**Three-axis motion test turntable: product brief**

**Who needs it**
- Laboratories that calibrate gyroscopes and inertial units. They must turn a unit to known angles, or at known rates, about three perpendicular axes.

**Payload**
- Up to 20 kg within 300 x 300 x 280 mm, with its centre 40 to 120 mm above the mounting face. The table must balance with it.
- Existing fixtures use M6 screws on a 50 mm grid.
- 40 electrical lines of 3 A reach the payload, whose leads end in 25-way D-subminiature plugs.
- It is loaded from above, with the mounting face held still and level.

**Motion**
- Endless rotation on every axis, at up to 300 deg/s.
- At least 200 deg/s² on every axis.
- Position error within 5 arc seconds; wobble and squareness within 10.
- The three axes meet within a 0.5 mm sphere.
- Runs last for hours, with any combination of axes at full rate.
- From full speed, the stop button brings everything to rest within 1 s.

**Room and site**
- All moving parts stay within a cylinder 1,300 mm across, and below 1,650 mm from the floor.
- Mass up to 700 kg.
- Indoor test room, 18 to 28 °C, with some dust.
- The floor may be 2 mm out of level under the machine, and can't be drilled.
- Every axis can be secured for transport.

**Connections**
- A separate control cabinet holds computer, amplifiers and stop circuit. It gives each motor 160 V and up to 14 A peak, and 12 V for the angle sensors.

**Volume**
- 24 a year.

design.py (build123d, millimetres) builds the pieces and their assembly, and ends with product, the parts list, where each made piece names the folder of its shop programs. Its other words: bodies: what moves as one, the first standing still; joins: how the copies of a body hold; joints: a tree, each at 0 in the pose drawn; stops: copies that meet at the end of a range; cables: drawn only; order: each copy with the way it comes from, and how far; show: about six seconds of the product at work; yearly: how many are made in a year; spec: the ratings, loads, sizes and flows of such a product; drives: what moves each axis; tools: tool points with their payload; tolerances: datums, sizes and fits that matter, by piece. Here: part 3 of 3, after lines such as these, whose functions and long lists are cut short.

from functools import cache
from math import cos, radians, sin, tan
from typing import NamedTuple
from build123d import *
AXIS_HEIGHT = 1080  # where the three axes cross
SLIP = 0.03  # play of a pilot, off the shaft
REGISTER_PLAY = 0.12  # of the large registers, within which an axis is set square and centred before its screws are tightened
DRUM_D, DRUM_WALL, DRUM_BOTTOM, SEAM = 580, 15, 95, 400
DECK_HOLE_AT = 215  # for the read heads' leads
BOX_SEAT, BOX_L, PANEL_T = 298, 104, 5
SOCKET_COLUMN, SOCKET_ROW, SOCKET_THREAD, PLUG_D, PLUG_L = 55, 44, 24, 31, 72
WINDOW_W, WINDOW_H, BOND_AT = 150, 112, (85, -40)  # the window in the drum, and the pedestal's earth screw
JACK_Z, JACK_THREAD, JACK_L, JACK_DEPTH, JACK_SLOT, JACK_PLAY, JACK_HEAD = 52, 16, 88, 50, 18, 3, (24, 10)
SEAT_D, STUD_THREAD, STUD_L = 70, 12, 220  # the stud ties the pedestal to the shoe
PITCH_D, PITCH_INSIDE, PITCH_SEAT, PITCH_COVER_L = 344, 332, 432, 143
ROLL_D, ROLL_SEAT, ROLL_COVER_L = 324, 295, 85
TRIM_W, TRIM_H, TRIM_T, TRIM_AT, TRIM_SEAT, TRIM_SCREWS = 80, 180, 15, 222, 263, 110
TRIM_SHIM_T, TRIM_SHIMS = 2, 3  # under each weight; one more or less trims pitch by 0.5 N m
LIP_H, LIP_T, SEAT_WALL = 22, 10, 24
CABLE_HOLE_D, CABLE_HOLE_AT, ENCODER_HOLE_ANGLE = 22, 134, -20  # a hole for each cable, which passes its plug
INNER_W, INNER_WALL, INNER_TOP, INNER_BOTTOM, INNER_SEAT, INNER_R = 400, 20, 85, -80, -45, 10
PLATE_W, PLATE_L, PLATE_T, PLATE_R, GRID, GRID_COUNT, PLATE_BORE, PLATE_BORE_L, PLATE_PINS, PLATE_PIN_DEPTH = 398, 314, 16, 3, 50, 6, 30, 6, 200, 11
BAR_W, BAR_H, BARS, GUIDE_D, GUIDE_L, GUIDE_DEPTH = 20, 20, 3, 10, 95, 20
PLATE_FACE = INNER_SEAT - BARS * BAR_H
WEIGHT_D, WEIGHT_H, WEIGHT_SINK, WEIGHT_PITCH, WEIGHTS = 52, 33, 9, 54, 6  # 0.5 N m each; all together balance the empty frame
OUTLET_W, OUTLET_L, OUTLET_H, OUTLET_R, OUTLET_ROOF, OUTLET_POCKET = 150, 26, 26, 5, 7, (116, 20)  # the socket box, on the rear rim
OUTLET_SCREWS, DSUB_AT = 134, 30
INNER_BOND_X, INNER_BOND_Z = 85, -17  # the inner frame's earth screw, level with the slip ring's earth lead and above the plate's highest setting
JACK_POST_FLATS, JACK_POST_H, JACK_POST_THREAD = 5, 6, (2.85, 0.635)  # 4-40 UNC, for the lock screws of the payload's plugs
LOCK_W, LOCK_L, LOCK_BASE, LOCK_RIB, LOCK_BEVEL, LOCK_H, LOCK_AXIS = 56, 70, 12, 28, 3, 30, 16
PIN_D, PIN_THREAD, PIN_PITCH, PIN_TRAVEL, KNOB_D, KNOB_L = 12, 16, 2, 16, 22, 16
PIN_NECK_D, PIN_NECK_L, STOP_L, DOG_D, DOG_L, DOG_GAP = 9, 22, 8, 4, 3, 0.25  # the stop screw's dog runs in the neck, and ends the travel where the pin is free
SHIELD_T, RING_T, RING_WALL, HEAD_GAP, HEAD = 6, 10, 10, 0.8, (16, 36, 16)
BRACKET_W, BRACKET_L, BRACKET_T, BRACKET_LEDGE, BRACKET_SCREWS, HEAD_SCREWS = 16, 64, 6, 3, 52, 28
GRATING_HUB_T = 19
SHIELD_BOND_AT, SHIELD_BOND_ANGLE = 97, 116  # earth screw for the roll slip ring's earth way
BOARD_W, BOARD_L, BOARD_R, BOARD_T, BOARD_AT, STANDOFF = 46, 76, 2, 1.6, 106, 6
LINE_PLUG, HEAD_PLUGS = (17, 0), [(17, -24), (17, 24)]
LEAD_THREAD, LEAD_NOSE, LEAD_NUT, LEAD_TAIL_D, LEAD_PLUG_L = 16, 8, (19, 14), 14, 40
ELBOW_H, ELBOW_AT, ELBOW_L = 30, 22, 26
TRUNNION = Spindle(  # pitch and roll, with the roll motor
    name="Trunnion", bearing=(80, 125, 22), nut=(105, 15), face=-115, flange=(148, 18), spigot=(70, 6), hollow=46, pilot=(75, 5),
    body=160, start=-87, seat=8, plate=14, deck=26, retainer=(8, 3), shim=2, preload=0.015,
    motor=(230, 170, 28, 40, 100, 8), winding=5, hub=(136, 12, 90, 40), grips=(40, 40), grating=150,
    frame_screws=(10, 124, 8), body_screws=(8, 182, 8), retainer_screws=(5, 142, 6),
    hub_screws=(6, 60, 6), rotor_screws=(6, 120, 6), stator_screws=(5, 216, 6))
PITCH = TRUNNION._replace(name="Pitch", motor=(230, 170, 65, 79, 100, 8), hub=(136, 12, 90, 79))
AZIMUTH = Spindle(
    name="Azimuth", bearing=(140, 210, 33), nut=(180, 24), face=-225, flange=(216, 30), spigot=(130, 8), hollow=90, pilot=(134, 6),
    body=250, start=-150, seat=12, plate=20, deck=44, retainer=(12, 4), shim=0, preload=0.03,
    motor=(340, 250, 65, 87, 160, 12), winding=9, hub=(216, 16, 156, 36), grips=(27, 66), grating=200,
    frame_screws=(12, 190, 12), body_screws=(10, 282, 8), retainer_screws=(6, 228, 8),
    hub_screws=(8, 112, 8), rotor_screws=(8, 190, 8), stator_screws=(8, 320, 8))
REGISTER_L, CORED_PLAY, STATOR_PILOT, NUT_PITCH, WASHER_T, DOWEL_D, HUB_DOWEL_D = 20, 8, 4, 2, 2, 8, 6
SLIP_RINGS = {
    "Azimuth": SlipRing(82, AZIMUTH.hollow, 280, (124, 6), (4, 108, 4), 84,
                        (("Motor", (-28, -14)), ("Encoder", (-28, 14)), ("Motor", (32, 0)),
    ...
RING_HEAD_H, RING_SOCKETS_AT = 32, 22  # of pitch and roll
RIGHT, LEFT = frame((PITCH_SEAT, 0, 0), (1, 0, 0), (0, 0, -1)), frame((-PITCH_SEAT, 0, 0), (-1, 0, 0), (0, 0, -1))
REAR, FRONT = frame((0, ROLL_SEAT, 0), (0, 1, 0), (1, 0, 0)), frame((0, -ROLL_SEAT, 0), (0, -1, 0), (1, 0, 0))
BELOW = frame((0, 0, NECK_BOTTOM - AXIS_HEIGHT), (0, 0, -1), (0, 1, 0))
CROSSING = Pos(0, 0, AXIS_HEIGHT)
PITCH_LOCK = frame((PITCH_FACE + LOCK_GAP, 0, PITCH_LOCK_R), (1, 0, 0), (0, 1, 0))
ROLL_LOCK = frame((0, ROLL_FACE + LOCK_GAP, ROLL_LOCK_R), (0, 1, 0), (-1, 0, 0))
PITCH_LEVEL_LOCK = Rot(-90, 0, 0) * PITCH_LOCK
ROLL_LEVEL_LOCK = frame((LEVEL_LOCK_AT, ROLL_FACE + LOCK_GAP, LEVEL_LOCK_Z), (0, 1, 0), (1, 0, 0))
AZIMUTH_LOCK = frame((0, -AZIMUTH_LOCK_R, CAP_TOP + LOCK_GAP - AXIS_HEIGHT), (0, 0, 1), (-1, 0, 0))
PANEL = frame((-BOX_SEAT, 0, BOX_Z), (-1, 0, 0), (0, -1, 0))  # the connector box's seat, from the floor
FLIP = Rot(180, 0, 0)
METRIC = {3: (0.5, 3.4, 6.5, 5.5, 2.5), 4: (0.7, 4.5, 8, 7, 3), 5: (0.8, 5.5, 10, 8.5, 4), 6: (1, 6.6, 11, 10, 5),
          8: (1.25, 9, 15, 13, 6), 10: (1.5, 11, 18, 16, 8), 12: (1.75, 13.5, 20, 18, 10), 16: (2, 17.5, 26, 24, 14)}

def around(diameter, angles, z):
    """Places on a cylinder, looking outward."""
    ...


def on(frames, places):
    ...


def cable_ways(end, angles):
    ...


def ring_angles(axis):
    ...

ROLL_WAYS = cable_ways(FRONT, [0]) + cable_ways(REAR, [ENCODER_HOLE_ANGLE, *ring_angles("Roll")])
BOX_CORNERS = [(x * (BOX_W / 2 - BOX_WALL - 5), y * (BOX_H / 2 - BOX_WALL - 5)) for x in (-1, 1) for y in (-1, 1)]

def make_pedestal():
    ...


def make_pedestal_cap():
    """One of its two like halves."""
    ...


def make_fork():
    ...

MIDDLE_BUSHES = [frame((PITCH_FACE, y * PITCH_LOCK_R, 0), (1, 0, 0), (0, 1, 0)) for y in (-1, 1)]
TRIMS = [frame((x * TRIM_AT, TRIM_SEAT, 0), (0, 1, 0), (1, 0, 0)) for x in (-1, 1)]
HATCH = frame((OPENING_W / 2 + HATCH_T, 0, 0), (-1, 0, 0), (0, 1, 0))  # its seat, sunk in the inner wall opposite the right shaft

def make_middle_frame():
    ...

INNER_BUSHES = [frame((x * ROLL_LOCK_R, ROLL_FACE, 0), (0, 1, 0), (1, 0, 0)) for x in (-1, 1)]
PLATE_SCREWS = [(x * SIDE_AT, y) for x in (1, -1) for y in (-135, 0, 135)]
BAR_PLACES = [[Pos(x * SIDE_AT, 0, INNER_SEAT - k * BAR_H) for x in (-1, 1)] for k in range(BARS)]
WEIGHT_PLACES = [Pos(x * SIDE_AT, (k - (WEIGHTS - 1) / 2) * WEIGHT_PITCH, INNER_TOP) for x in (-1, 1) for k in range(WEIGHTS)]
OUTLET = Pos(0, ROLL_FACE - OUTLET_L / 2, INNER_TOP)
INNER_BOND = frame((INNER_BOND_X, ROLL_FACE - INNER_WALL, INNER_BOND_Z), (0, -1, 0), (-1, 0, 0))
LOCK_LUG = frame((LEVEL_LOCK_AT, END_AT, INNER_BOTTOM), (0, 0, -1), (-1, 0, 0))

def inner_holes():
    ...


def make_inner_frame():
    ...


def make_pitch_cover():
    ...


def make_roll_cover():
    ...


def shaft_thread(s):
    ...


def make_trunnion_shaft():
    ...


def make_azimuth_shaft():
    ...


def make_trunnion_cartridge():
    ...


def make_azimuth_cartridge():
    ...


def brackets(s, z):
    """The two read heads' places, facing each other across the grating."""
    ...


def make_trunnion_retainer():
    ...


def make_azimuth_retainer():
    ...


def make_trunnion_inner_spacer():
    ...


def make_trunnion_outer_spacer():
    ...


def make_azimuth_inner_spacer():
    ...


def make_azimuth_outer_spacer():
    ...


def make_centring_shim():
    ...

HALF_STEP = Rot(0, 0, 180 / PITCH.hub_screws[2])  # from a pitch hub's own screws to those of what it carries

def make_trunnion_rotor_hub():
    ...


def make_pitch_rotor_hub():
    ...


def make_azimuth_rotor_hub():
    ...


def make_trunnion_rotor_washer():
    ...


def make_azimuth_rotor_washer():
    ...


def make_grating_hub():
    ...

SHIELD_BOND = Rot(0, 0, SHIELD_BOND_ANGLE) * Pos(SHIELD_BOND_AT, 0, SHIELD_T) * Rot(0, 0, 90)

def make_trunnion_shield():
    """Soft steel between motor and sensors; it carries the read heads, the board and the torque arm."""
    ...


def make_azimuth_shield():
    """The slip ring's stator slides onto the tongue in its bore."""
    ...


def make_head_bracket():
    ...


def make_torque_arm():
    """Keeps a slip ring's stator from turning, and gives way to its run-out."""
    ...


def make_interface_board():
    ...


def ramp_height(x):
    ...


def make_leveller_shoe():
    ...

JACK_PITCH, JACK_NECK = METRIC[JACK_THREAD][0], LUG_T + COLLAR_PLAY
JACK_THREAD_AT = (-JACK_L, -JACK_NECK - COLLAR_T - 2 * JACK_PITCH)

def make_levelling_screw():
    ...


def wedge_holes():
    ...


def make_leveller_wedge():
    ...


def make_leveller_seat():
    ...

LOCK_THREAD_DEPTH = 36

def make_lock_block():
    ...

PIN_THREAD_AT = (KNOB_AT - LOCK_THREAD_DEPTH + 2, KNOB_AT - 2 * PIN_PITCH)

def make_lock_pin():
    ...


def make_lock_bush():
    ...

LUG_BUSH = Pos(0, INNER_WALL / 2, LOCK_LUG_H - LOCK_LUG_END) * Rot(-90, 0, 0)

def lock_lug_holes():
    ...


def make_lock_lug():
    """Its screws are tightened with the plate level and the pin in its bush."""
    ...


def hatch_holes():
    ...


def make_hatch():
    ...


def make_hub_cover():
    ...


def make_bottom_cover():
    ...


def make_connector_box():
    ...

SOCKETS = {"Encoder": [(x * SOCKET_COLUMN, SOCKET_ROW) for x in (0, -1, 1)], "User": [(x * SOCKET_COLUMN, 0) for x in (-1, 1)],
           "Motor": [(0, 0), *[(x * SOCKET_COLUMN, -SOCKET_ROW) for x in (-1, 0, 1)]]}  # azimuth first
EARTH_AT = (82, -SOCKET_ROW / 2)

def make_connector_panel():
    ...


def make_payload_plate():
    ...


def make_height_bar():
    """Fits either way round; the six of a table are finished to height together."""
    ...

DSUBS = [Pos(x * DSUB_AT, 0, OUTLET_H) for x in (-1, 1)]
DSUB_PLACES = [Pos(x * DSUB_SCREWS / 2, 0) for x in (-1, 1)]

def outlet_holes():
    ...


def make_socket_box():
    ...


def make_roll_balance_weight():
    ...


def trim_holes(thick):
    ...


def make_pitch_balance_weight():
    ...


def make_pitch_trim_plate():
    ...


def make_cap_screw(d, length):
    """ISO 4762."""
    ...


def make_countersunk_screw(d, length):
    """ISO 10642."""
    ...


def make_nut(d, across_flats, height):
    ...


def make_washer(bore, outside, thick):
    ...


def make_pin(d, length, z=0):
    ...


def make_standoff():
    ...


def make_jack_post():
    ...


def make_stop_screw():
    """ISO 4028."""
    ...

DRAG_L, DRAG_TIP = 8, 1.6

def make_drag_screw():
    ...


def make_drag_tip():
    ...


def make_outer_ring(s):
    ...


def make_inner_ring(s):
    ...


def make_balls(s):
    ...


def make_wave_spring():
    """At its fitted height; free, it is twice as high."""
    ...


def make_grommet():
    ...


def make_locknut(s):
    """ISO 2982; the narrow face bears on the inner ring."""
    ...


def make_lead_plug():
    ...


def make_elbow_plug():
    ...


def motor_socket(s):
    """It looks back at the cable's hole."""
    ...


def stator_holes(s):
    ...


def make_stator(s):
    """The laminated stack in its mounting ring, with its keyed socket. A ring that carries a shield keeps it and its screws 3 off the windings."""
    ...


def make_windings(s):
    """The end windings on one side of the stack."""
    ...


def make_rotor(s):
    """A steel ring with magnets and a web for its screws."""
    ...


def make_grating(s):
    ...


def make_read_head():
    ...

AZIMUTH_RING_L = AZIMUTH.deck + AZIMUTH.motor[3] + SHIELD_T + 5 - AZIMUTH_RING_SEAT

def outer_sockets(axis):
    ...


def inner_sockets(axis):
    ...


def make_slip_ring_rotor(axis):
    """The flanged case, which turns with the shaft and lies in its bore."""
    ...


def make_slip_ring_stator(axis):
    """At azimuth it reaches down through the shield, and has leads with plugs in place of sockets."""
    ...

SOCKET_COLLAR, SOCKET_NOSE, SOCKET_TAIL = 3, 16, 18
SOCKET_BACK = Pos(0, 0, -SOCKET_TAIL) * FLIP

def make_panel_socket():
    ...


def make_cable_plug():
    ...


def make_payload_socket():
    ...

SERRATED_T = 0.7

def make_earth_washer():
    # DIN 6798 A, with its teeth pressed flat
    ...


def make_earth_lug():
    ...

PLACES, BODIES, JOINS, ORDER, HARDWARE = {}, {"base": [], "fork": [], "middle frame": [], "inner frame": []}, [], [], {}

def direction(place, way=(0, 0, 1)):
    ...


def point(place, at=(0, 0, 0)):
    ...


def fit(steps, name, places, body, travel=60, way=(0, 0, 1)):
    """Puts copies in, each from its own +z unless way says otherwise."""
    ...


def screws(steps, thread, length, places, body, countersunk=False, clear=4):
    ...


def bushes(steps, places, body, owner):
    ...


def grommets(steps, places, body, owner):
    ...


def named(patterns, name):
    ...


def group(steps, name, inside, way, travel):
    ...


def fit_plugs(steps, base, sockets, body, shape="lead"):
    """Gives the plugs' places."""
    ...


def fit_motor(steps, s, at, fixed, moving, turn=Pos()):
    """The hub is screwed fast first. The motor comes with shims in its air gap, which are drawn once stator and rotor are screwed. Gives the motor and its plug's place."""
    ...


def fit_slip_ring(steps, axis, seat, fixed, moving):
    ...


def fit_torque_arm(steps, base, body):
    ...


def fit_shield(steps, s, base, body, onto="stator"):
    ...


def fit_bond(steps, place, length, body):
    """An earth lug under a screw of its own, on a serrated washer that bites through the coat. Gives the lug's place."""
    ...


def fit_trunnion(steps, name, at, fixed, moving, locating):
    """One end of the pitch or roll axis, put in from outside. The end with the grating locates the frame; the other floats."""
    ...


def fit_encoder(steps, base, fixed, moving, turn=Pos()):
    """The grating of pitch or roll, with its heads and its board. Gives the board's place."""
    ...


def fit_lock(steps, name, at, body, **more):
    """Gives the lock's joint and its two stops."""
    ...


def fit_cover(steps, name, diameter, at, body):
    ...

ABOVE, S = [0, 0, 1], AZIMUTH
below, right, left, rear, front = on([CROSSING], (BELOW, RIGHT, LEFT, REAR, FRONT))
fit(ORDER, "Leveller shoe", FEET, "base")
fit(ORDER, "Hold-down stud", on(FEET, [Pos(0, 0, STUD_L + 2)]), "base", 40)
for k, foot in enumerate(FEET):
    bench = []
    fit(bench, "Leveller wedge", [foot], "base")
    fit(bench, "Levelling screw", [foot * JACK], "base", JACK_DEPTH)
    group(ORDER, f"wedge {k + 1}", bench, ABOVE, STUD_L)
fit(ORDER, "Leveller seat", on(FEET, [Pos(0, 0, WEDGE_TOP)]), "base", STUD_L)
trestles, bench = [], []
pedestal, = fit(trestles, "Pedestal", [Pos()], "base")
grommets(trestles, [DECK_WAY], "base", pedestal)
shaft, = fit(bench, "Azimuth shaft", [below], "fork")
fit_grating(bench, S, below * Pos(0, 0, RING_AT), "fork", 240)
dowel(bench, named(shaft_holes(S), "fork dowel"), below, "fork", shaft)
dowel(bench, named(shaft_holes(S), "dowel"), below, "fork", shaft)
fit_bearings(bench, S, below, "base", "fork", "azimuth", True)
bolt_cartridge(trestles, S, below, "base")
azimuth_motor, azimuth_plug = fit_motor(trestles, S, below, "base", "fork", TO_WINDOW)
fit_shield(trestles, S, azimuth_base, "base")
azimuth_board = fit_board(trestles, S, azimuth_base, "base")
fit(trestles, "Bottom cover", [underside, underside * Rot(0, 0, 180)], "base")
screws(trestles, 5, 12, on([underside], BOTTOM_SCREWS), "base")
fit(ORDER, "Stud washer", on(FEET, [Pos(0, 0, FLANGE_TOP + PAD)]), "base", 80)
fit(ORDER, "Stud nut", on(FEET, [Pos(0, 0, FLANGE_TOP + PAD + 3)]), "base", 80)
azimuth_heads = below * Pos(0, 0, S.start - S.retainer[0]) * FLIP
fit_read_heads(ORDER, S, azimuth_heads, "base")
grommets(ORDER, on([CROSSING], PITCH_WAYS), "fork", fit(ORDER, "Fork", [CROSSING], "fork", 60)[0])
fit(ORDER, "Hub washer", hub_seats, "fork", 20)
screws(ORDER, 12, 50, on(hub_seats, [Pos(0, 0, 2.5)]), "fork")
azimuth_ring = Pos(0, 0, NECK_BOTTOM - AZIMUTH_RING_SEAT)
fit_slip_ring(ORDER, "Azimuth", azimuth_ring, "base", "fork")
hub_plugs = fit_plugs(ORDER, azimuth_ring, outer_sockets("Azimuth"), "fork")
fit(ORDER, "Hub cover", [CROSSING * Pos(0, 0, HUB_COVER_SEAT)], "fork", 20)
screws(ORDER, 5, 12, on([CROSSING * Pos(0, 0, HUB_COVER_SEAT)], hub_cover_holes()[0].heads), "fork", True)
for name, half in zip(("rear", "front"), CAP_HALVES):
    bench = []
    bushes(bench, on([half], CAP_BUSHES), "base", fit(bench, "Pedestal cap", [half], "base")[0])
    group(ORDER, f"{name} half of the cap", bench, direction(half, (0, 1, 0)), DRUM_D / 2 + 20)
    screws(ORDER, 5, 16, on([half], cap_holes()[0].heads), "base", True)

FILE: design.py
# The connector box; the leads are drawn out through its window and plugged into the panel's back
panel, bench = PANEL * Pos(0, 0, BOX_L), []
face = panel * Pos(0, 0, PANEL_T)
bond = fit_bond(ORDER, PANEL * Pos(BOND_AT) * Rot(0, 0, 90), 12, "base")
fit(ORDER, "Connector box", [PANEL], "base")
fit(bench, "Connector panel", [panel], "base")
for row, places in SOCKETS.items():
    fit(bench, f"{row} socket", [face * Pos(at) for at in places], "base", 40)
    fit(bench, "Socket nut", [panel * Pos(at) * FLIP for at in places], "base", 30)
earth_inside, earth_outside = fit_bond(bench, panel * Pos(EARTH_AT) * Rot(0, 0, 90) * FLIP, 20, "base"), face * Pos(EARTH_AT)
fit(bench, "Earth nut", [earth_outside], "base", 20)
fit(bench, "Earth lug", [earth_outside * Pos(0, 0, 5.2)], "base", 20)
fit(bench, "Earth nut", [earth_outside * Pos(0, 0, 6.2)], "base", 20)
panel_plugs = {row: fit_plugs(bench, face, [(row, Pos(at) * SOCKET_BACK) for at in places], "base") for row, places in SOCKETS.items()}
group(ORDER, "connector panel", bench, direction(PANEL), 70)
screws(ORDER, 6, 120, [face * Pos(at) for at in BOX_CORNERS], "base")

# The middle frame, which hangs on a hoist until its shafts are in
bench, trims = [], on([CROSSING], TRIMS)
middle, = fit(bench, "Middle frame", [CROSSING], "middle frame")
bushes(bench, on([CROSSING], MIDDLE_BUSHES), "middle frame", middle)
grommets(bench, on([CROSSING], ROLL_WAYS), "middle frame", middle)
for k in range(TRIM_SHIMS):
    fit(bench, "Pitch trim plate", on(trims, [Pos(0, 0, k * TRIM_SHIM_T)]), "middle frame")
trims = on(trims, [Pos(0, 0, TRIM_SHIMS * TRIM_SHIM_T)])
fit(bench, "Pitch balance weight", trims, "middle frame")
screws(bench, 8, 40, on(trims, trim_holes(TRIM_T)[0].heads), "middle frame")
group(ORDER, "middle frame", bench, ABOVE, 400)
# Each axis is measured with the autocollimator and set square on its two cartridges before the motors cover their screws
fit_trunnion(ORDER, "left", left, "fork", "middle frame", True)
fit_trunnion(ORDER, "right", right, "fork", "middle frame", False)
_, left_plug = fit_motor(ORDER, PITCH, left, "fork", "middle frame")
right_motor, right_plug = fit_motor(ORDER, PITCH, right, "fork", "middle frame")
left_base, right_base = on((left, right), [Pos(0, 0, PITCH.deck + PITCH.motor[3])])
fit_shield(ORDER, TRUNNION, left_base, "fork")
pitch_board = fit_encoder(ORDER, left_base, "fork", "middle frame", HALF_STEP)
fit_shield(ORDER, TRUNNION, right_base, "fork")
fit_slip_ring(ORDER, "Pitch", right_base, "fork", "middle frame")
fit_torque_arm(ORDER, right_base, "fork")
pitch_plugs = fit_plugs(ORDER, right_base, outer_sockets("Pitch"), "fork")
pitch_elbows = fit_plugs(ORDER, right_base, inner_sockets("Pitch"), "middle frame", "elbow")

fit(ORDER, "Hatch", [CROSSING * HATCH], "middle frame", 20)
screws(ORDER, 4, 12, on([CROSSING * HATCH], hatch_holes()[0].heads), "middle frame", True)

# The inner frame, likewise
bench, plate, outlet, lock_lug = [], CROSSING * Pos(0, 0, PLATE_FACE), CROSSING * OUTLET, CROSSING * LOCK_LUG
inner, = fit(bench, "Inner frame", [CROSSING], "inner frame")
bushes(bench, on([CROSSING], INNER_BUSHES), "inner frame", inner)
guides = on([CROSSING], on(named(inner_holes(), "guide pins").places, [Pos(0, 0, -GUIDE_DEPTH)]))
JOINS.extend([pin, inner, "press"] for pin in fit(bench, "Guide pin", guides, "inner frame", 30))
inner_bond = fit_bond(bench, CROSSING * INNER_BOND, 12, "inner frame")
for step in bench[-3:]:  # these go in from above
    del step["from"], step["travel"]
    step["path"] = [[0, -20, 0], [0, 0, 180]]
bushes(bench, [lock_lug * LUG_BUSH], "inner frame", fit(bench, "Lock lug", [lock_lug], "inner frame")[0])
screws(bench, 8, 80, on([lock_lug], lock_lug_holes()[0].heads), "inner frame")
fit(bench, "Socket box", [outlet], "inner frame", 30)
screws(bench, 6, 30, on([outlet], outlet_holes()[0].heads), "inner frame")
fit(bench, "Payload socket", on([outlet], DSUBS), "inner frame", 20)
fit(bench, "Jack post, thread lock", on(on([outlet], DSUBS), on([Pos(0, 0, 1)], DSUB_PLACES)), "inner frame", 20)
for pair in BAR_PLACES:
    fit(bench, "Height bar", on([CROSSING], pair), "inner frame", GUIDE_L, (0, 0, -1))
fit(bench, "Payload plate", [plate], "inner frame", 60, (0, 0, -1))
screws(bench, 8, 90, [plate * Pos(*at, -PLATE_T) * FLIP for at in PLATE_SCREWS], "inner frame")
fit(bench, "Roll balance weight", on([CROSSING], WEIGHT_PLACES), "inner frame")
screws(bench, 8, 40, on([CROSSING * Pos(0, 0, WEIGHT_H - WEIGHT_SINK)], WEIGHT_PLACES), "inner frame")
group(ORDER, "inner frame", bench, ABOVE, 380)
fit_trunnion(ORDER, "rear", rear, "middle frame", "inner frame", True)
fit_trunnion(ORDER, "front", front, "middle frame", "inner frame", False)
roll_motor, roll_plug = fit_motor(ORDER, TRUNNION, front, "middle frame", "inner frame")
rear_base = rear * Pos(0, 0, TRUNNION.deck)
roll_ring = rear_base * Pos(0, 0, GRATING_HUB_T)
fit_shield(ORDER, TRUNNION, rear_base, "middle frame", "cartridge")
roll_board = fit_encoder(ORDER, rear_base, "middle frame", "inner frame")
fit_slip_ring(ORDER, "Roll", roll_ring, "middle frame", "inner frame")
fit_torque_arm(ORDER, rear_base, "middle frame")
roll_bond = fit_bond(ORDER, rear_base * SHIELD_BOND, 8, "middle frame")
roll_plugs = fit_plugs(ORDER, roll_ring, outer_sockets("Roll"), "middle frame")
roll_elbows = fit_plugs(ORDER, roll_ring, inner_sockets("Roll"), "inner frame", "elbow")

# Locks, covers and plugs
LOCKS = [fit_lock(ORDER, "azimuth lock", CROSSING * AZIMUTH_LOCK, "fork"),
         fit_lock(ORDER, "pitch lock", CROSSING * PITCH_LOCK, "fork", after={"pitch": 90}),
         fit_lock(ORDER, "roll lock", CROSSING * ROLL_LOCK, "middle frame", after={"roll": 90}),
         fit_lock(ORDER, "pitch level lock", CROSSING * PITCH_LEVEL_LOCK, "fork"),
         fit_lock(ORDER, "roll level lock", CROSSING * ROLL_LEVEL_LOCK, "middle frame")]
for side in (right, left):
    fit_cover(ORDER, "Pitch cover", PITCH_D, side, "fork")
for side in (rear, front):
    fit_cover(ORDER, "Roll cover", ROLL_D, side, "middle frame")
for row, places in SOCKETS.items():
    fit(ORDER, f"{row} plug", [face * Pos(at) for at in places], "base", 30)


# ---------------------------------------------------------------- cables

CABLES = []
MOTOR_LINE = (10, "orange pvc")  # 4 x 1.5 mm2 and a pair, screened
USER_LINE = (10, "grey pvc")  # 20 x 0.34 mm2, which warm by 25 K with 3 A in every core
ENCODER_LINE, HEAD_LEAD, EARTH_LEAD = (5.5, "green pvc"), (4, "black pvc"), (4, "green-yellow pvc")
LINES = {"Motor": MOTOR_LINE, "User": USER_LINE, "Encoder": ENCODER_LINE}
BEND = 3.4  # a bend's radius, in cable diameters


def cable(body, line, corners):
    """A cable from corner to corner, with an arc at each."""
    (d, finish), corners = line, [Vector(c) for c in corners]
    legs = [(b - a).normalized() for a, b in zip(corners, corners[1:])]
    through = [(corners[0], legs[0])]
    for corner, before, after in zip(corners[1:], legs, legs[1:]):
        back = BEND * d * tan(radians(before.get_angle(after) / 2))
        through += [(corner - before * back, before), (corner + after * back, after)] * (back > 0.1)
    through.append((corners[-1], legs[-1]))
    CABLES.append({"d": d, "finish": finish, "through": [[body, [round(v, 1) + 0 for v in at], [round(v, 3) + 0 for v in way]] for at, way in through]})


def points(place, *corners):
    return [point(place, corner) for corner in corners]


def from_plug(plug, reach):
    return points(plug, (0, 0, LEAD_PLUG_L), (0, 0, LEAD_PLUG_L + reach))


def from_elbow(plug, reach):
    return points(plug, (ELBOW_L, 0, ELBOW_AT), (ELBOW_L + reach, 0, ELBOW_AT))


def to_board(board, plug, rise):
    return points(board, (*plug, BOARD_T + rise), (*plug, BOARD_T))


LUG_END = (24, 0, 3.3)
WAY_IN = -SEAT_WALL - 39  # where the cables turn toward a housing's cable holes


def way_in(at, angle):
    return point(cable_ways(at, [angle])[0], (0, 0, WAY_IN))


def to_motor(at, plug):
    return [way_in(at, 0), point(plug, (0, 0, LEAD_PLUG_L))]


def to_slip_ring(at, axis, k, plugs):
    """Through a grommet, and over the shield to a plug on the slip ring's stator."""
    return [way_in(at, ring_angles(axis)[k]), *from_plug(plugs[k], CABLE_HOLE_AT - SLIP_RINGS[axis].head / 2 - LEAD_PLUG_L)[::-1]]


def to_trunnion_board(at, base, board):
    rise = 16  # under the cover
    over = point(cable_ways(base, [ENCODER_HOLE_ANGLE])[0], (0, 0, SHIELD_T + STANDOFF + BOARD_T + rise))
    return [way_in(at, ENCODER_HOLE_ANGLE), over, *points(board, (LINE_PLUG[0], -10, BOARD_T + rise), (*LINE_PLUG, BOARD_T))]


def at_height(corner, z):
    return [*corner[:2], z]


# In the pedestal. Each of the slip ring's leads: its line, its socket in the panel, its place across the stator, and where it rises
RING_LEADS = [("Encoder", 1, 32, (-220, 72)), ("User", 0, 22, (-235, 55)), ("Motor", 1, 11, (-250, 36)), ("Motor", 2, 0, (-250, 0)),
              ("Motor", 3, -11, (-250, -36)), ("User", 1, -22, (-235, -55)), ("Encoder", 2, -32, (-220, -72))]
for row, k, across, (x, y) in RING_LEADS:
    start, end, low = point(azimuth_ring, (0, across, -AZIMUTH_RING_L)), point(panel_plugs[row][k], (0, 0, LEAD_PLUG_L)), DRUM_BOTTOM + 12
    cable("base", LINES[row], [start, at_height(start, low), [x, y, low], [x, *end[1:]], end])
start, end = from_plug(azimuth_plug, 0)[0], from_plug(panel_plugs["Motor"][0], 0)[0]
cable("base", MOTOR_LINE, [start, at_height(start, end[2]), end])
start, end = from_plug(panel_plugs["Encoder"][0], 150), to_board(azimuth_board, LINE_PLUG, 40)
cable("base", ENCODER_LINE, [*start, [start[1][0] + 20, 130, end[0][2]], *end])
for head, plug in zip(on([azimuth_heads], brackets(AZIMUTH, BRACKET_T + HEAD[2] / 2)), HEAD_PLUGS):
    centre, end = point(head), to_board(azimuth_board, plug, 30)
    down = [centre[0] / abs(centre[0]) * 2.5, DECK_HOLE_AT]
    cable("base", HEAD_LEAD, [[centre[0], HEAD[1] / 2, centre[2]], [centre[0], 130, centre[2]], [*down, centre[2]], [*down, end[0][2]], *end])
cable("base", EARTH_LEAD, [*points(earth_inside, LUG_END, (60, 0, 3.3)), *points(bond, (78, 0, 3.3), LUG_END)])


# In the fork
def up_the_arm(plug, side, lane):
    """From the azimuth slip ring through hub, bulkhead and knee."""
    start = from_plug(plug, 35)
    return [*start, [side * 255, lane, start[1][2]], [side * (PITCH_SEAT + WAY_IN), lane, start[1][2] + 100]]


cable("fork", MOTOR_LINE, up_the_arm(hub_plugs[0], -1, -14) + to_motor(left, left_plug))
cable("fork", ENCODER_LINE, up_the_arm(hub_plugs[1], -1, 30) + to_trunnion_board(left, left_base, pitch_board))
cable("fork", MOTOR_LINE, up_the_arm(hub_plugs[2], 1, 0) + to_motor(right, right_plug))
for k, ((row, _), lane) in enumerate(zip(SLIP_RINGS["Pitch"].outer, (-55, -25, 25, 55))):
    cable("fork", LINES[row], up_the_arm(hub_plugs[3 + k], 1, lane) + to_slip_ring(right, "Pitch", k, pitch_plugs))


# In the middle frame
def round_the_frame(elbow, onward):
    """From the pitch slip ring along the right side, and round the corner to a roll housing."""
    start = from_elbow(elbow, 45)
    return [*start, [start[1][0], *onward[0][1:]], *onward]


cable("middle frame", MOTOR_LINE, round_the_frame(pitch_elbows[0], to_motor(front, roll_plug)))
for k in range(2):
    cable("middle frame", USER_LINE, round_the_frame(pitch_elbows[1 + k], to_slip_ring(rear, "Roll", k, roll_plugs)))
cable("middle frame", ENCODER_LINE, round_the_frame(pitch_elbows[3], to_trunnion_board(rear, rear_base, roll_board)))
for base, board, body in ((left_base, pitch_board, "fork"), (rear_base, roll_board, "middle frame")):
    for plug, side in zip(HEAD_PLUGS, (-1, 1)):
        y, z = side * (TRUNNION.grating / 2 + HEAD_GAP + HEAD[0] / 2), SHIELD_T + BRACKET_T + HEAD[2] / 2
        cable(body, HEAD_LEAD, points(base, (HEAD[1] / 2, y, z), (78, y, z), (104, side * 40, z + 6)) + points(board, (*plug, BOARD_T)))
height = GRATING_HUB_T + RING_SOCKETS_AT - SHIELD_T - SERRATED_T
cable("middle frame", EARTH_LEAD, [*points(roll_bond, LUG_END, (39, 0, 3.3), (39, 0, height)),
                                   point(roll_ring * around(SLIP_RINGS["Roll"].head, [SHIELD_BOND_ANGLE + 22], RING_SOCKETS_AT)[0])])

# In the inner frame
end = point(roll_ring, (0, -INNER_BOND_Z, -SLIP_RINGS["Roll"].length))
cable("inner frame", EARTH_LEAD, [*points(inner_bond, LUG_END, (INNER_BOND_X, *LUG_END[1:])), end])
for elbow, side in zip(roll_elbows, (-1, 1)):
    cable("inner frame", USER_LINE, [*from_elbow(elbow, INNER_TOP - ELBOW_L), point(outlet, (side * DSUB_AT / 2, 0, OUTLET_H - 7))])

# To the cabinet, along the floor in a sleeve
SLEEVE = Vector(-640, 130, 36), Vector(-860, 330, 36)
for x, y in [at for row in SOCKETS.values() for at in row]:
    start = points(face, (x, y, PLUG_L), (x, y, PLUG_L + 45))
    mouth = SLEEVE[0] + Vector(0, -16 * x / SOCKET_COLUMN, 11 * y / SOCKET_ROW)
    cable("base", (10, "black rubber"), [*start, mouth + Vector(62, -55, 20) + Vector(-10, 0, 14) * y / SOCKET_ROW, mouth])
CABLES.append({"d": 64, "finish": "orange plastic", "through": [["base", list(at), list((SLEEVE[1] - SLEEVE[0]).normalized())] for at in SLEEVE]})
lug = earth_outside * Pos(0, 0, 8.5)
cable("base", EARTH_LEAD, [*points(lug, (24, 0, 0), (70, 0, 0)), (-540, -130, 20), SLEEVE[0] + Vector(40, -55, -22), SLEEVE[0] + Vector(0, -10, -20)])


def copies(name, piece):
    return [place * piece for place in PLACES[name]]


def fasteners(name):
    thread, length = map(int, HARDWARE[name].rpartition("M")[2].split("x"))
    return copies(name, (make_cap_screw if name.startswith("Cap") else make_countersunk_screw)(thread, length))


if __name__ == "__main__":
    assembly = Compound(children=[
        *copies("Leveller shoe", make_leveller_shoe()),  # Leveller shoe
        *copies("Hold-down stud", make_pin(STUD_THREAD, STUD_L, -STUD_L)),  # Hold-down stud
        *copies("Leveller wedge", make_leveller_wedge()),  # Leveller wedge
        *copies("Levelling screw", make_levelling_screw()),  # Levelling screw
        *copies("Leveller seat", make_leveller_seat()),  # Leveller seat
        *copies("Pedestal", make_pedestal()),  # Pedestal
        *copies("Grommet", make_grommet()),  # Grommet
        *copies("Azimuth cartridge", make_azimuth_cartridge()),  # Azimuth cartridge
        *copies("Azimuth retainer", make_azimuth_retainer()),  # Azimuth retainer
        *copies("Azimuth bearing outer ring", make_outer_ring(AZIMUTH)),  # Azimuth bearing outer ring
        *copies("Azimuth bearing balls", make_balls(AZIMUTH)),  # Azimuth bearing balls
        *copies("Azimuth bearing inner ring", make_inner_ring(AZIMUTH)),  # Azimuth bearing inner ring
        *copies("Azimuth outer spacer", make_azimuth_outer_spacer()),  # Azimuth outer spacer
        *copies("Azimuth inner spacer", make_azimuth_inner_spacer()),  # Azimuth inner spacer
        *copies("Head bracket", make_head_bracket()),  # Head bracket
        *copies("Read head", make_read_head()),  # Read head
        *copies("Azimuth shaft", make_azimuth_shaft()),  # Azimuth shaft
        *copies("Azimuth grating", make_grating(AZIMUTH)),  # Azimuth grating
        *copies("Dowel 8", make_pin(DOWEL_D, 20)),  # Dowel 8
        *copies("Dowel 6", make_pin(HUB_DOWEL_D, 16)),  # Dowel 6
        *copies("Azimuth locknut, thread lock", make_locknut(AZIMUTH)),  # Azimuth locknut, thread lock
        *copies("Azimuth rotor hub", make_azimuth_rotor_hub()),  # Azimuth rotor hub
        *copies("Azimuth rotor washer", make_azimuth_rotor_washer()),  # Azimuth rotor washer
        *copies("Azimuth motor stator", make_stator(AZIMUTH)),  # Azimuth motor stator
        *copies("Azimuth motor rotor", make_rotor(AZIMUTH)),  # Azimuth motor rotor
        *copies("Azimuth motor windings", make_windings(AZIMUTH)),  # Azimuth motor windings
        *copies("Azimuth shield", make_azimuth_shield()),  # Azimuth shield
        *copies("Standoff", make_standoff()),  # Standoff
        *copies("Interface board", make_interface_board()),  # Interface board
        *copies("Azimuth slip ring rotor", make_slip_ring_rotor("Azimuth")),  # Azimuth slip ring rotor
        *copies("Azimuth slip ring stator", make_slip_ring_stator("Azimuth")),  # Azimuth slip ring stator
        *copies("Torque arm", make_torque_arm()),  # Torque arm
        *copies("Bottom cover", make_bottom_cover()),  # Bottom cover
        *copies("Stud washer", make_washer(13, 37, 3)),  # Stud washer
        *copies("Stud nut", make_nut(STUD_THREAD, 18, 10.8)),  # Stud nut
        *copies("Earth washer", make_earth_washer()),  # Earth washer
        *copies("Earth lug", make_earth_lug()),  # Earth lug
        *copies("Connector box", make_connector_box()),  # Connector box
        *copies("Connector panel", make_connector_panel()),  # Connector panel
        *copies("Encoder socket", make_panel_socket()),  # Encoder socket
        *copies("Socket nut", make_nut(SOCKET_THREAD, 29, 4)),  # Socket nut
        *copies("User socket", make_panel_socket()),  # User socket
        *copies("Motor socket", make_panel_socket()),  # Motor socket
        *copies("Earth nut", make_nut(6, 10, 5.2)),  # Earth nut
        *copies("Pedestal cap", make_pedestal_cap()),  # Pedestal cap
        *copies("Lock bush", make_lock_bush()),  # Lock bush
        *copies("Fork", make_fork()),  # Fork
        *copies("Hub washer", make_washer(13, 24, 2.5)),  # Hub washer
        *copies("Hub cover", make_hub_cover()),  # Hub cover
        *copies("Middle frame", make_middle_frame()),  # Middle frame
        *copies("Pitch balance weight", make_pitch_balance_weight()),  # Pitch balance weight
        *copies("Trunnion shaft", make_trunnion_shaft()),  # Trunnion shaft
        *copies("Trunnion cartridge", make_trunnion_cartridge()),  # Trunnion cartridge
        *copies("Trunnion retainer", make_trunnion_retainer()),  # Trunnion retainer
        *copies("Centring shim", make_centring_shim()),  # Centring shim
        *copies("Trunnion bearing outer ring", make_outer_ring(TRUNNION)),  # Trunnion bearing outer ring
        *copies("Trunnion bearing balls", make_balls(TRUNNION)),  # Trunnion bearing balls
        *copies("Trunnion bearing inner ring", make_inner_ring(TRUNNION)),  # Trunnion bearing inner ring
        *copies("Trunnion outer spacer", make_trunnion_outer_spacer()),  # Trunnion outer spacer
        *copies("Trunnion inner spacer", make_trunnion_inner_spacer()),  # Trunnion inner spacer
        *copies("Trunnion locknut, thread lock", make_locknut(TRUNNION)),  # Trunnion locknut, thread lock
        *copies("Trunnion rotor hub", make_trunnion_rotor_hub()),  # Trunnion rotor hub
        *copies("Trunnion rotor washer", make_trunnion_rotor_washer()),  # Trunnion rotor washer
        *copies("Trunnion motor stator", make_stator(TRUNNION)),  # Trunnion motor stator
        *copies("Trunnion motor rotor", make_rotor(TRUNNION)),  # Trunnion motor rotor
        *copies("Trunnion motor windings", make_windings(TRUNNION)),  # Trunnion motor windings
        *copies("Trunnion shield", make_trunnion_shield()),  # Trunnion shield
        *copies("Grating hub", make_grating_hub()),  # Grating hub
        *copies("Trunnion grating", make_grating(TRUNNION)),  # Trunnion grating
        *copies("Pitch slip ring rotor", make_slip_ring_rotor("Pitch")),  # Pitch slip ring rotor
        *copies("Pitch slip ring stator", make_slip_ring_stator("Pitch")),  # Pitch slip ring stator
        *copies("Pitch rotor hub", make_pitch_rotor_hub()),  # Pitch rotor hub
        *copies("Pitch motor stator", make_stator(PITCH)),  # Pitch motor stator
        *copies("Pitch motor rotor", make_rotor(PITCH)),  # Pitch motor rotor
        *copies("Pitch motor windings", make_windings(PITCH)),  # Pitch motor windings
        *copies("Pitch trim plate", make_pitch_trim_plate()),  # Pitch trim plate
        *copies("Hatch", make_hatch()),  # Hatch
        *copies("Wave spring", make_wave_spring()),  # Wave spring
        *copies("Inner frame", make_inner_frame()),  # Inner frame
        *copies("Socket box", make_socket_box()),  # Socket box
        *copies("Payload socket", make_payload_socket()),  # Payload socket
        *copies("Jack post, thread lock", make_jack_post()),  # Jack post, thread lock
        *copies("Lock lug", make_lock_lug()),  # Lock lug
        *copies("Guide pin", make_pin(GUIDE_D, GUIDE_L)),  # Guide pin
        *copies("Height bar", make_height_bar()),  # Height bar
        *copies("Payload plate", make_payload_plate()),  # Payload plate
        *copies("Roll balance weight", make_roll_balance_weight()),  # Roll balance weight
        *copies("Roll slip ring rotor", make_slip_ring_rotor("Roll")),  # Roll slip ring rotor
        *copies("Roll slip ring stator", make_slip_ring_stator("Roll")),  # Roll slip ring stator
        *copies("Lock block", make_lock_block()),  # Lock block
        *copies("Lock pin", make_lock_pin()),  # Lock pin
        *copies("Stop screw, thread lock", make_stop_screw()),  # Stop screw, thread lock
        *copies("Drag screw", make_drag_screw()),  # Drag screw
        *copies("Drag screw tip", make_drag_tip()),  # Drag screw tip
        *copies("Pitch cover", make_pitch_cover()),  # Pitch cover
        *copies("Roll cover", make_roll_cover()),  # Roll cover
        *copies("Encoder plug", make_cable_plug()),  # Encoder plug
        *copies("User plug", make_cable_plug()),  # User plug
        *copies("Motor plug", make_cable_plug()),  # Motor plug
        *copies("Encoder lead plug", make_lead_plug()),  # Encoder lead plug
        *copies("User lead plug", make_lead_plug()),  # User lead plug
        *copies("Motor lead plug", make_lead_plug()),  # Motor lead plug
        *copies("Encoder elbow plug", make_elbow_plug()),  # Encoder elbow plug
        *copies("User elbow plug", make_elbow_plug()),  # User elbow plug
        *copies("Motor elbow plug", make_elbow_plug()),  # Motor elbow plug
        *fasteners("Cap screw M3x5, thread lock"),  # Cap screw M3x5, thread lock
        *fasteners("Cap screw M3x12"),  # Cap screw M3x12
        *fasteners("Cap screw M3x20"),  # Cap screw M3x20
        *fasteners("Cap screw M4x6, thread lock"),  # Cap screw M4x6, thread lock
        *fasteners("Cap screw M4x12"),  # Cap screw M4x12
        *fasteners("Cap screw M5x12, thread lock"),  # Cap screw M5x12, thread lock
        *fasteners("Cap screw M5x50"),  # Cap screw M5x50
        *fasteners("Cap screw M6x8"),  # Cap screw M6x8
        *fasteners("Cap screw M6x12"),  # Cap screw M6x12
        *fasteners("Cap screw M6x16, thread lock"),  # Cap screw M6x16, thread lock
        *fasteners("Cap screw M6x20"),  # Cap screw M6x20
        *fasteners("Cap screw M6x25"),  # Cap screw M6x25
        *fasteners("Cap screw M6x30"),  # Cap screw M6x30
        *fasteners("Cap screw M6x50"),  # Cap screw M6x50
        *fasteners("Cap screw M6x120"),  # Cap screw M6x120
        *fasteners("Cap screw M8x30"),  # Cap screw M8x30
        *fasteners("Cap screw M8x40"),  # Cap screw M8x40
        *fasteners("Cap screw M8x80"),  # Cap screw M8x80
        *fasteners("Cap screw M8x90"),  # Cap screw M8x90
        *fasteners("Cap screw M10x25, thread lock"),  # Cap screw M10x25, thread lock
        *fasteners("Cap screw M10x40"),  # Cap screw M10x40
        *fasteners("Cap screw M12x50"),  # Cap screw M12x50
        *fasteners("Countersunk screw M4x12, thread lock"),  # Countersunk screw M4x12, thread lock
        *fasteners("Countersunk screw M5x12, thread lock"),  # Countersunk screw M5x12, thread lock
        *fasteners("Countersunk screw M5x16, thread lock"),  # Countersunk screw M5x16, thread lock
    ])

WHITE, BLACK = "#ecebe0 paint", "blackened steel"


def made(name, material, finish, **more):
    return {name: {"folder": name.lower().replace(" ", "_"), "material": material, "finish": finish, **more}}


def bought(name, sold_as, material, finish, grams, **more):
    return {name: {"bought": sold_as, "material": material, "finish": finish, "grams": grams, **more}}


def thread(male, d, pitch, start, end, place=Pos()):
    return {"male": male, "d": d, "pitch": pitch, "from": point(place, (0, 0, start)), "to": point(place, (0, 0, end))}


def socket_thread(place):
    return thread(True, LEAD_THREAD, 1, 0, LEAD_NOSE, place)


def spindle_pieces(s, bearing, nut, grating, grams):
    # A bearing is bought whole; its parts are listed apart
    k, steel = s.name, "bearing steel"
    return {**made(f"{k} shaft", "alloy steel 42CrMo4", "ground steel", threads=[thread(True, s.bearing[0], NUT_PITCH, *shaft_thread(s))]),
            **made(f"{k} cartridge", "cast iron", "cast iron"), **made(f"{k} retainer", "steel C45", BLACK),
            **made(f"{k} inner spacer", "steel C45", "ground steel"), **made(f"{k} outer spacer", "steel C45", "ground steel"),
            **made(f"{k} rotor washer", "stainless steel 304", "stainless steel"), **made(f"{k} shield", "mild steel S235", "zinc steel"),
            **bought(f"{k} bearing outer ring", bearing, steel, "ground steel", grams[0]), **bought(f"{k} bearing inner ring", bearing, steel, "ground steel", grams[1]),
            **bought(f"{k} bearing balls", bearing, "steel balls in a phenolic cage", "steel", grams[2]),
            **bought(f"{k} locknut, thread lock", nut, "steel", BLACK, grams[3], threads=[thread(False, s.bearing[0], NUT_PITCH, 0, s.nut[1])]),
            **bought(f"{k} grating", grating, "stainless steel", "stainless steel", grams[4])}


def motor_pieces(s, rating, grams):
    # A motor is bought whole; its parts are listed apart, and the windings belong to the stator
    k, motor = s.name, f"frameless brushless DC torque motor {s.motor[0]} x {s.motor[2]}, {rating}, thermistor"
    threads = [socket_thread(motor_socket(s)), *[thread(False, h.size, METRIC[h.size][0], 0, -h.depth, place) for h in stator_holes(s)[1:] for place in h.places]]
    return {**made(f"{k} rotor hub", "steel C45", BLACK), **bought(f"{k} motor stator", motor, "laminated silicon steel", "steel", grams[0], threads=threads),
            **bought(f"{k} motor windings", motor, "copper, potted", "copper", grams[1]),
            **bought(f"{k} motor rotor", motor, "steel ring with samarium-cobalt magnets", "nickel", grams[2])}


def slip_ring_pieces(axis, grams):
    ring = SLIP_RINGS[axis]
    name = f"capsule slip ring {ring.bore} x {ring.length} with keyed connectors, {ring.ways} ways, gold on gold, 250 V, 3 A signal and 15 A power"
    outer, inner = ([socket_thread(place) for _, place in sockets(axis)] for sockets in (outer_sockets, inner_sockets))
    on_rotor, on_stator = (outer, inner) if axis == "Azimuth" else (inner, outer)
    return {**bought(f"{axis} slip ring rotor", name, "aluminium", "black anodised aluminium", grams[0], threads=on_rotor),
            **bought(f"{axis} slip ring stator", name, "aluminium", "aluminium", grams[1], threads=on_stator)}


def connector_pieces(row, ways):
    name, small, shell = f"keyed circular connector size 24, {ways}", f"keyed circular connector size 16, {ways}", "brass, nickel plated"
    threads = [thread(True, SOCKET_THREAD, 1.5, 0, -SOCKET_TAIL), thread(True, SOCKET_THREAD, 1, SOCKET_COLLAR, SOCKET_NOSE), socket_thread(SOCKET_BACK)]
    coupling = [thread(False, LEAD_THREAD, 1, 1, LEAD_NOSE)]
    return {**bought(f"{row} socket", f"{name}, feed-through panel socket", shell, "nickel", 50, threads=threads),
            **bought(f"{row} plug", f"{name}, cable plug", shell, "nickel", 95, threads=[thread(False, SOCKET_THREAD, 1, SOCKET_COLLAR + 2, SOCKET_NOSE + 1)]),
            **bought(f"{row} lead plug", f"{small}, cable plug", shell, "nickel", 28, threads=coupling),
            **bought(f"{row} elbow plug", f"{small}, angled cable plug", shell, "nickel", 34, threads=coupling)}


def round_fit(at, size, position, **more):
    return {"at": at, "size": size, "position": position, **more}


def spindle_fits(s):
    """For bearings of class P4, and for the spigot and the register that put them on the axis."""
    k, middle = s.name, sum(s.bearings_at) / 2
    journal, bore = [s.bearing[0] / 2, 0, middle], [s.bearing[1] / 2, 0, middle]
    # A trunnion's bore is ground to suit its measured bearings, with a play of 0.006 to 0.01: a floating pair slides, but does not drop as the frame turns over
    housing = [0, 0.01] if s is TRUNNION else "H6"
    return {f"{k} shaft": {"general": "ISO 2768-fH", "datums": [[0, s.flange[0] / 2 - 2, s.face], journal],
                           "features": [{"at": journal, "size": "js5", "ra": 0.4}, round_fit([s.spigot_d / 2, 0, s.face - s.spigot[1] / 2], "h5", 0.015),
                                        round_fit([(s.pilot[0] - SLIP) / 2, 0, s.deck - s.pilot[1] / 2], "h6", 0.03)]},
            f"{k} cartridge": {"datums": [[0, s.body / 2 + 3, 0], bore],
                               "features": [{"at": bore, "size": housing, "ra": 0.8}, round_fit([(s.body - REGISTER_PLAY) / 2, 0, -REGISTER_L / 2], "h6", 0.02)]}}


def hub_fit(s):
    pilot = [s.pilot[0] / 2, 0, -s.pilot[1] / 2]
    return {"datums": [[-s.hub_screws[1] / 2, 0, 0], pilot], "features": [{"at": pilot, "size": "H7"}]}


def seat(end, d, z=0):
    """A point on the face that a cartridge or a shaft seats on, and one in its register."""
    return [point(end, (-d / 2 - 3, 0, z)), point(end, (-d / 2, 0, z - 3))]

def frame_fits(datum, *others):
    """Registers and seats in line with, or square to, the first. 0.03 over the fork's span is 7 arc seconds, which the cartridges' play takes out."""
    features = [{"at": datum[1], "size": "H7"}]
    for face, register in others:
        features += [{"at": face, "place": 0.015, "ra": 0.8}, round_fit(register, "H7", 0.03)]
    return {"datums": datum, "features": features}


HOUSING_SEAT, SHAFT_SEAT = (TRUNNION.body, 0), (TRUNNION.spigot[0], TRUNNION.face)
TOLERANCES = {
    **spindle_fits(AZIMUTH), **spindle_fits(TRUNNION), **{f"{s.name} rotor hub": hub_fit(s) for s in (AZIMUTH, PITCH, TRUNNION)}, "Grating hub": hub_fit(TRUNNION),
    "Pedestal": frame_fits(seat(below, AZIMUTH.body)),
    "Fork": frame_fits(seat(BELOW, AZIMUTH.spigot[0], AZIMUTH.face), seat(LEFT, *HOUSING_SEAT), seat(RIGHT, *HOUSING_SEAT)),
    "Middle frame": frame_fits(seat(LEFT, *SHAFT_SEAT), seat(RIGHT, *SHAFT_SEAT), seat(REAR, *HOUSING_SEAT), seat(FRONT, *HOUSING_SEAT)),
    "Inner frame": frame_fits(seat(REAR, *SHAFT_SEAT), seat(FRONT, *SHAFT_SEAT)),
    "Height bar": {"datums": [[0, GRID / 2, -BAR_H]], "features": [{"at": [0, GRID / 2, 0], "place": 0.01}]},
    "Payload plate": {"general": "ISO 2768-fH", "datums": [[0, GRID, -PLATE_T]], "features": [{"at": [0, GRID, 0], "place": 0.01, "ra": 0.8}]}}


def hinge(name, fixed, moves, axis):
    return {"name": name, "type": "hinge", "on": fixed, "moves": moves, "at": [0, 0, AXIS_HEIGHT], "axis": axis}


product = {
    "name": "Three-axis position and rate test turntable",
    "yearly": 24,
    "pieces": {
        **made("Pedestal", "cast iron", WHITE), **made("Pedestal cap", "aluminium A356", WHITE), **made("Bottom cover", "mild steel S235", "zinc steel"),
        **made("Connector box", "aluminium 6063-T6", WHITE), **made("Connector panel", "aluminium 5052-H32", WHITE),
        **made("Leveller shoe", "steel C45", BLACK, threads=[thread(False, STUD_THREAD, 1.75, 0, ramp_height(0))]),
        **made("Leveller wedge", "steel C45", BLACK, threads=[thread(False, JACK_THREAD, JACK_PITCH, 0, -JACK_DEPTH, wedge_holes()[0].places[0])]),
        **made("Levelling screw", "steel C45", BLACK, threads=[thread(True, JACK_THREAD, JACK_PITCH, *JACK_THREAD_AT)]), **made("Leveller seat", "steel C45", BLACK),
        **made("Fork", "aluminium A356", WHITE), **made("Hub cover", "aluminium 5052-H32", WHITE),
        **made("Middle frame", "aluminium A356", WHITE), **made("Inner frame", "aluminium A356", WHITE),
        **made("Pitch cover", "aluminium 5052-H32", WHITE), **made("Roll cover", "aluminium 5052-H32", WHITE),
        **made("Payload plate", "aluminium 6061-T6", "anodised aluminium"), **made("Socket box", "aluminium 6061-T6", "anodised aluminium"),
        **made("Roll balance weight", "mild steel S235", "zinc steel"), **made("Pitch balance weight", "mild steel S235", WHITE),
        **made("Pitch trim plate", "mild steel S235", "zinc steel"), **made("Hatch", "aluminium 5052-H32", WHITE),
        **made("Height bar", "aluminium 6061-T6", "anodised aluminium"), **made("Lock lug", "aluminium 6061-T6", "anodised aluminium"),
        **made("Lock block", "stainless steel 303", "stainless steel", threads=[thread(False, PIN_THREAD, PIN_PITCH, LOCK_L, LOCK_L - LOCK_THREAD_DEPTH)]),
        **made("Lock pin", "alloy steel 42CrMo4", "nickel", threads=[thread(True, PIN_THREAD, PIN_PITCH, *PIN_THREAD_AT)]), **made("Lock bush", "phosphor bronze", "bronze"),
        **made("Centring shim", "mild steel S235", "ground steel"), **made("Grating hub", "steel C45", BLACK), **made("Head bracket", "stainless steel 303", "stainless steel"),
        **made("Torque arm", "stainless steel 304", "stainless steel"), **made("Interface board", "FR4", "green"),
        **spindle_pieces(AZIMUTH, "angular contact ball bearing 7028 AC P4, 140 x 210 x 33, static 156 kN", "bearing locknut KM28, M140x2",
                         "absolute optical encoder grating ring 200, 26 bit", (1750, 1150, 600, 1650, 430)),
        **spindle_pieces(TRUNNION, "angular contact ball bearing 7016 AC P4, 80 x 125 x 22, static 58 kN", "bearing locknut KM16, M80x2",
                         "absolute optical encoder grating ring 150, 26 bit", (420, 280, 150, 400, 320)),
        **motor_pieces(AZIMUTH, "130 N m, 280 N m peak, 160 V, 14 A peak", (18200, 1100, 7300)),
        **motor_pieces(PITCH, "65 N m, 130 N m peak, 160 V, 14 A peak", (8300, 280, 3750)),
        **motor_pieces(TRUNNION, "25 N m, 50 N m peak, 160 V, 7 A peak", (3900, 280, 1900)),
        **bought("Wave spring", "wave spring washer for bearing 7016, 124 x 113 x 0.8, free height 4, fitted 2, 350 N", "spring steel", BLACK, 13),
        **bought("Grommet", "slit push-in cable grommet for a 22 mm hole, bore 10.5, 24 long", "EPDM rubber", "black rubber", 9),
        **bought("Read head", "absolute optical encoder read head, BiSS-C, 26 bit, 5 V 0.25 A", "aluminium", "black anodised aluminium", 18),
        **slip_ring_pieces("Azimuth", (2200, 1500)), **slip_ring_pieces("Pitch", (510, 315)), **slip_ring_pieces("Roll", (350, 230)),
        **connector_pieces("Motor", "7 ways, 250 V 15 A"), **connector_pieces("Encoder", "10 ways, 60 V 3 A"), **connector_pieces("User", "20 ways, 125 V 3 A"),
        **bought("Socket nut", "hex panel nut M24x1.5", "brass, nickel plated", "nickel", 9, threads=[thread(False, SOCKET_THREAD, 1.5, 0, 4)]),
        **bought("Payload socket", "D-subminiature connector, 25 ways, panel socket, 3 A", "steel, tinned", "tin", 12),
        **bought("Earth lug", "tubular cable lug M6, 4 mm2", "copper, tinned", "tin", 2),
        **bought("Earth washer", "serrated lock washer DIN6798 A, M6, 6.4 x 11 x 0.7", "spring steel", "zinc steel", 0.4),
        **bought("Standoff", "brass board spacer M3 x 6, male and female", "brass", "brass", 1.4,
                 threads=[thread(True, 3, 0.5, -0.75, -6), thread(False, 3, 0.5, STANDOFF, 1.5)]),
        **bought("Jack post, thread lock", "D-subminiature female screwlock, 4-40 UNC, with M3 stud", "brass, nickel plated", "nickel", 1.2,
                 threads=[thread(True, 3, 0.5, -0.75, -6), thread(False, *JACK_POST_THREAD, JACK_POST_H, 1.5)]),
        **bought("Stop screw, thread lock", "dog point grub screw M6 x 8, ISO 4028", "steel, 45H", "black steel", 1.1, threads=[thread(True, 6, 1, DOG_L, STOP_L)]),
        **bought("Drag screw", "nylon-tipped grub screw M6 x 8", "steel, 45H", "black steel", 0.9, threads=[thread(True, 6, 1, DRAG_TIP, DRAG_L)]),
        **bought("Drag screw tip", "nylon-tipped grub screw M6 x 8", "pa66", "white nylon", 0.02),
        **bought("Stud washer", "large or penny washer ISO7093 M12, 37 x 3, zinc steel", "mild steel", "zinc steel", 22),
        "Hold-down stud": {"bought": f"ROD M{STUD_THREAD}x{STUD_L}", "finish": "black steel"}, "Stud nut": {"bought": f"ISO4032 M{STUD_THREAD}"},
        "Earth nut": {"bought": "ISO4032 M6"}, "Hub washer": {"bought": "ISO7089 M12"}, "Guide pin": {"bought": f"ISO2338 {GUIDE_D}x{GUIDE_L}"},
        **{name: {"bought": size, **({"finish": "stainless steel"} if name.startswith("Countersunk") else {})} for name, size in HARDWARE.items()},
    },
    "bodies": BODIES,
    "joins": JOINS,
    "joints": [hinge("azimuth", "base", "fork", [0, 0, 1]), hinge("pitch", "fork", "middle frame", [1, 0, 0]), hinge("roll", "middle frame", "inner frame", [0, 1, 0]),
               *[joint for joint, _ in LOCKS]],
    "stops": [stop for _, stops in LOCKS for stop in stops],
    "drives": [{"joint": "azimuth", "by": azimuth_motor, "rated": 130, "peak": 280, "speed": 300, "brake": False},
               {"joint": "pitch", "by": right_motor, "rated": 130, "peak": 260, "speed": 300, "brake": False},
               {"joint": "roll", "by": roll_motor, "rated": 25, "peak": 50, "speed": 300, "brake": False}],
    "tools": [{"on": "Payload plate-1", "at": [0, 0, AXIS_HEIGHT + PLATE_FACE], "payload_kg": 20}],
    # Supply, all from the control cabinet. Each motor has an amplifier of its own, which finds and stores that motor's angle to the grating:
    #   160 V, 14 A peak: azimuth amplifier, first motor plug, azimuth motor
    #   160 V, 14 A peak, twice: two pitch amplifiers on one torque command, second and third motor plugs, azimuth slip ring, left and right pitch motors
    #   160 V, 7 A peak: roll amplifier, fourth motor plug, azimuth and pitch slip rings, roll motor
    #   each motor cable has three phases, earth, screen and two cores for the thermistor; no axis has a friction brake or a fan
    #   stop button, IEC 60204-1 category 1: its safety relay has the amplifiers brake at peak torque, from 300 deg/s in 0.6 s at azimuth and 0.25 s
    #   at pitch and roll, and drops their contactor after 1 s
    #   the contactor's break contacts put each motor's phases on resistors that draw its peak current at full speed; so after a power cut or a
    #   tripped amplifier, too, azimuth stops within half a turn, and an unbalanced frame only creeps down
    #   12 V, 0.4 A for each axis: encoder plug, the slip rings on the way, interface board, which gives 5 V, 0.6 A to two read heads
    #   clock and data go as RS-422 pairs in the same cables, to the counter card in the cabinet
    #   40 user ways of 3 A, fused at the payload's supply: two user plugs, all three slip rings, two payload sockets
    #   protective earth: the stud on the connector panel, its lead to the pedestal, and a core of each motor cable, which earths fork and middle frame;
    #   from there a way of the roll slip ring earths the inner frame
    "cables": CABLES,
    "tolerances": TOLERANCES,
    "order": ORDER,
    "show": [{"move": {"pitch": 45, "roll": 30}, "seconds": 1.2}, {"move": {"azimuth": 90, "pitch": 90, "roll": 180}, "seconds": 1.6},
             {"move": {"azimuth": 360, "pitch": 360, "roll": 360}, "seconds": 3.2}],
    "spec": {"grams": 605000, "size": [1150, None, 1285], "volts": 160, "watts": 3000},
}
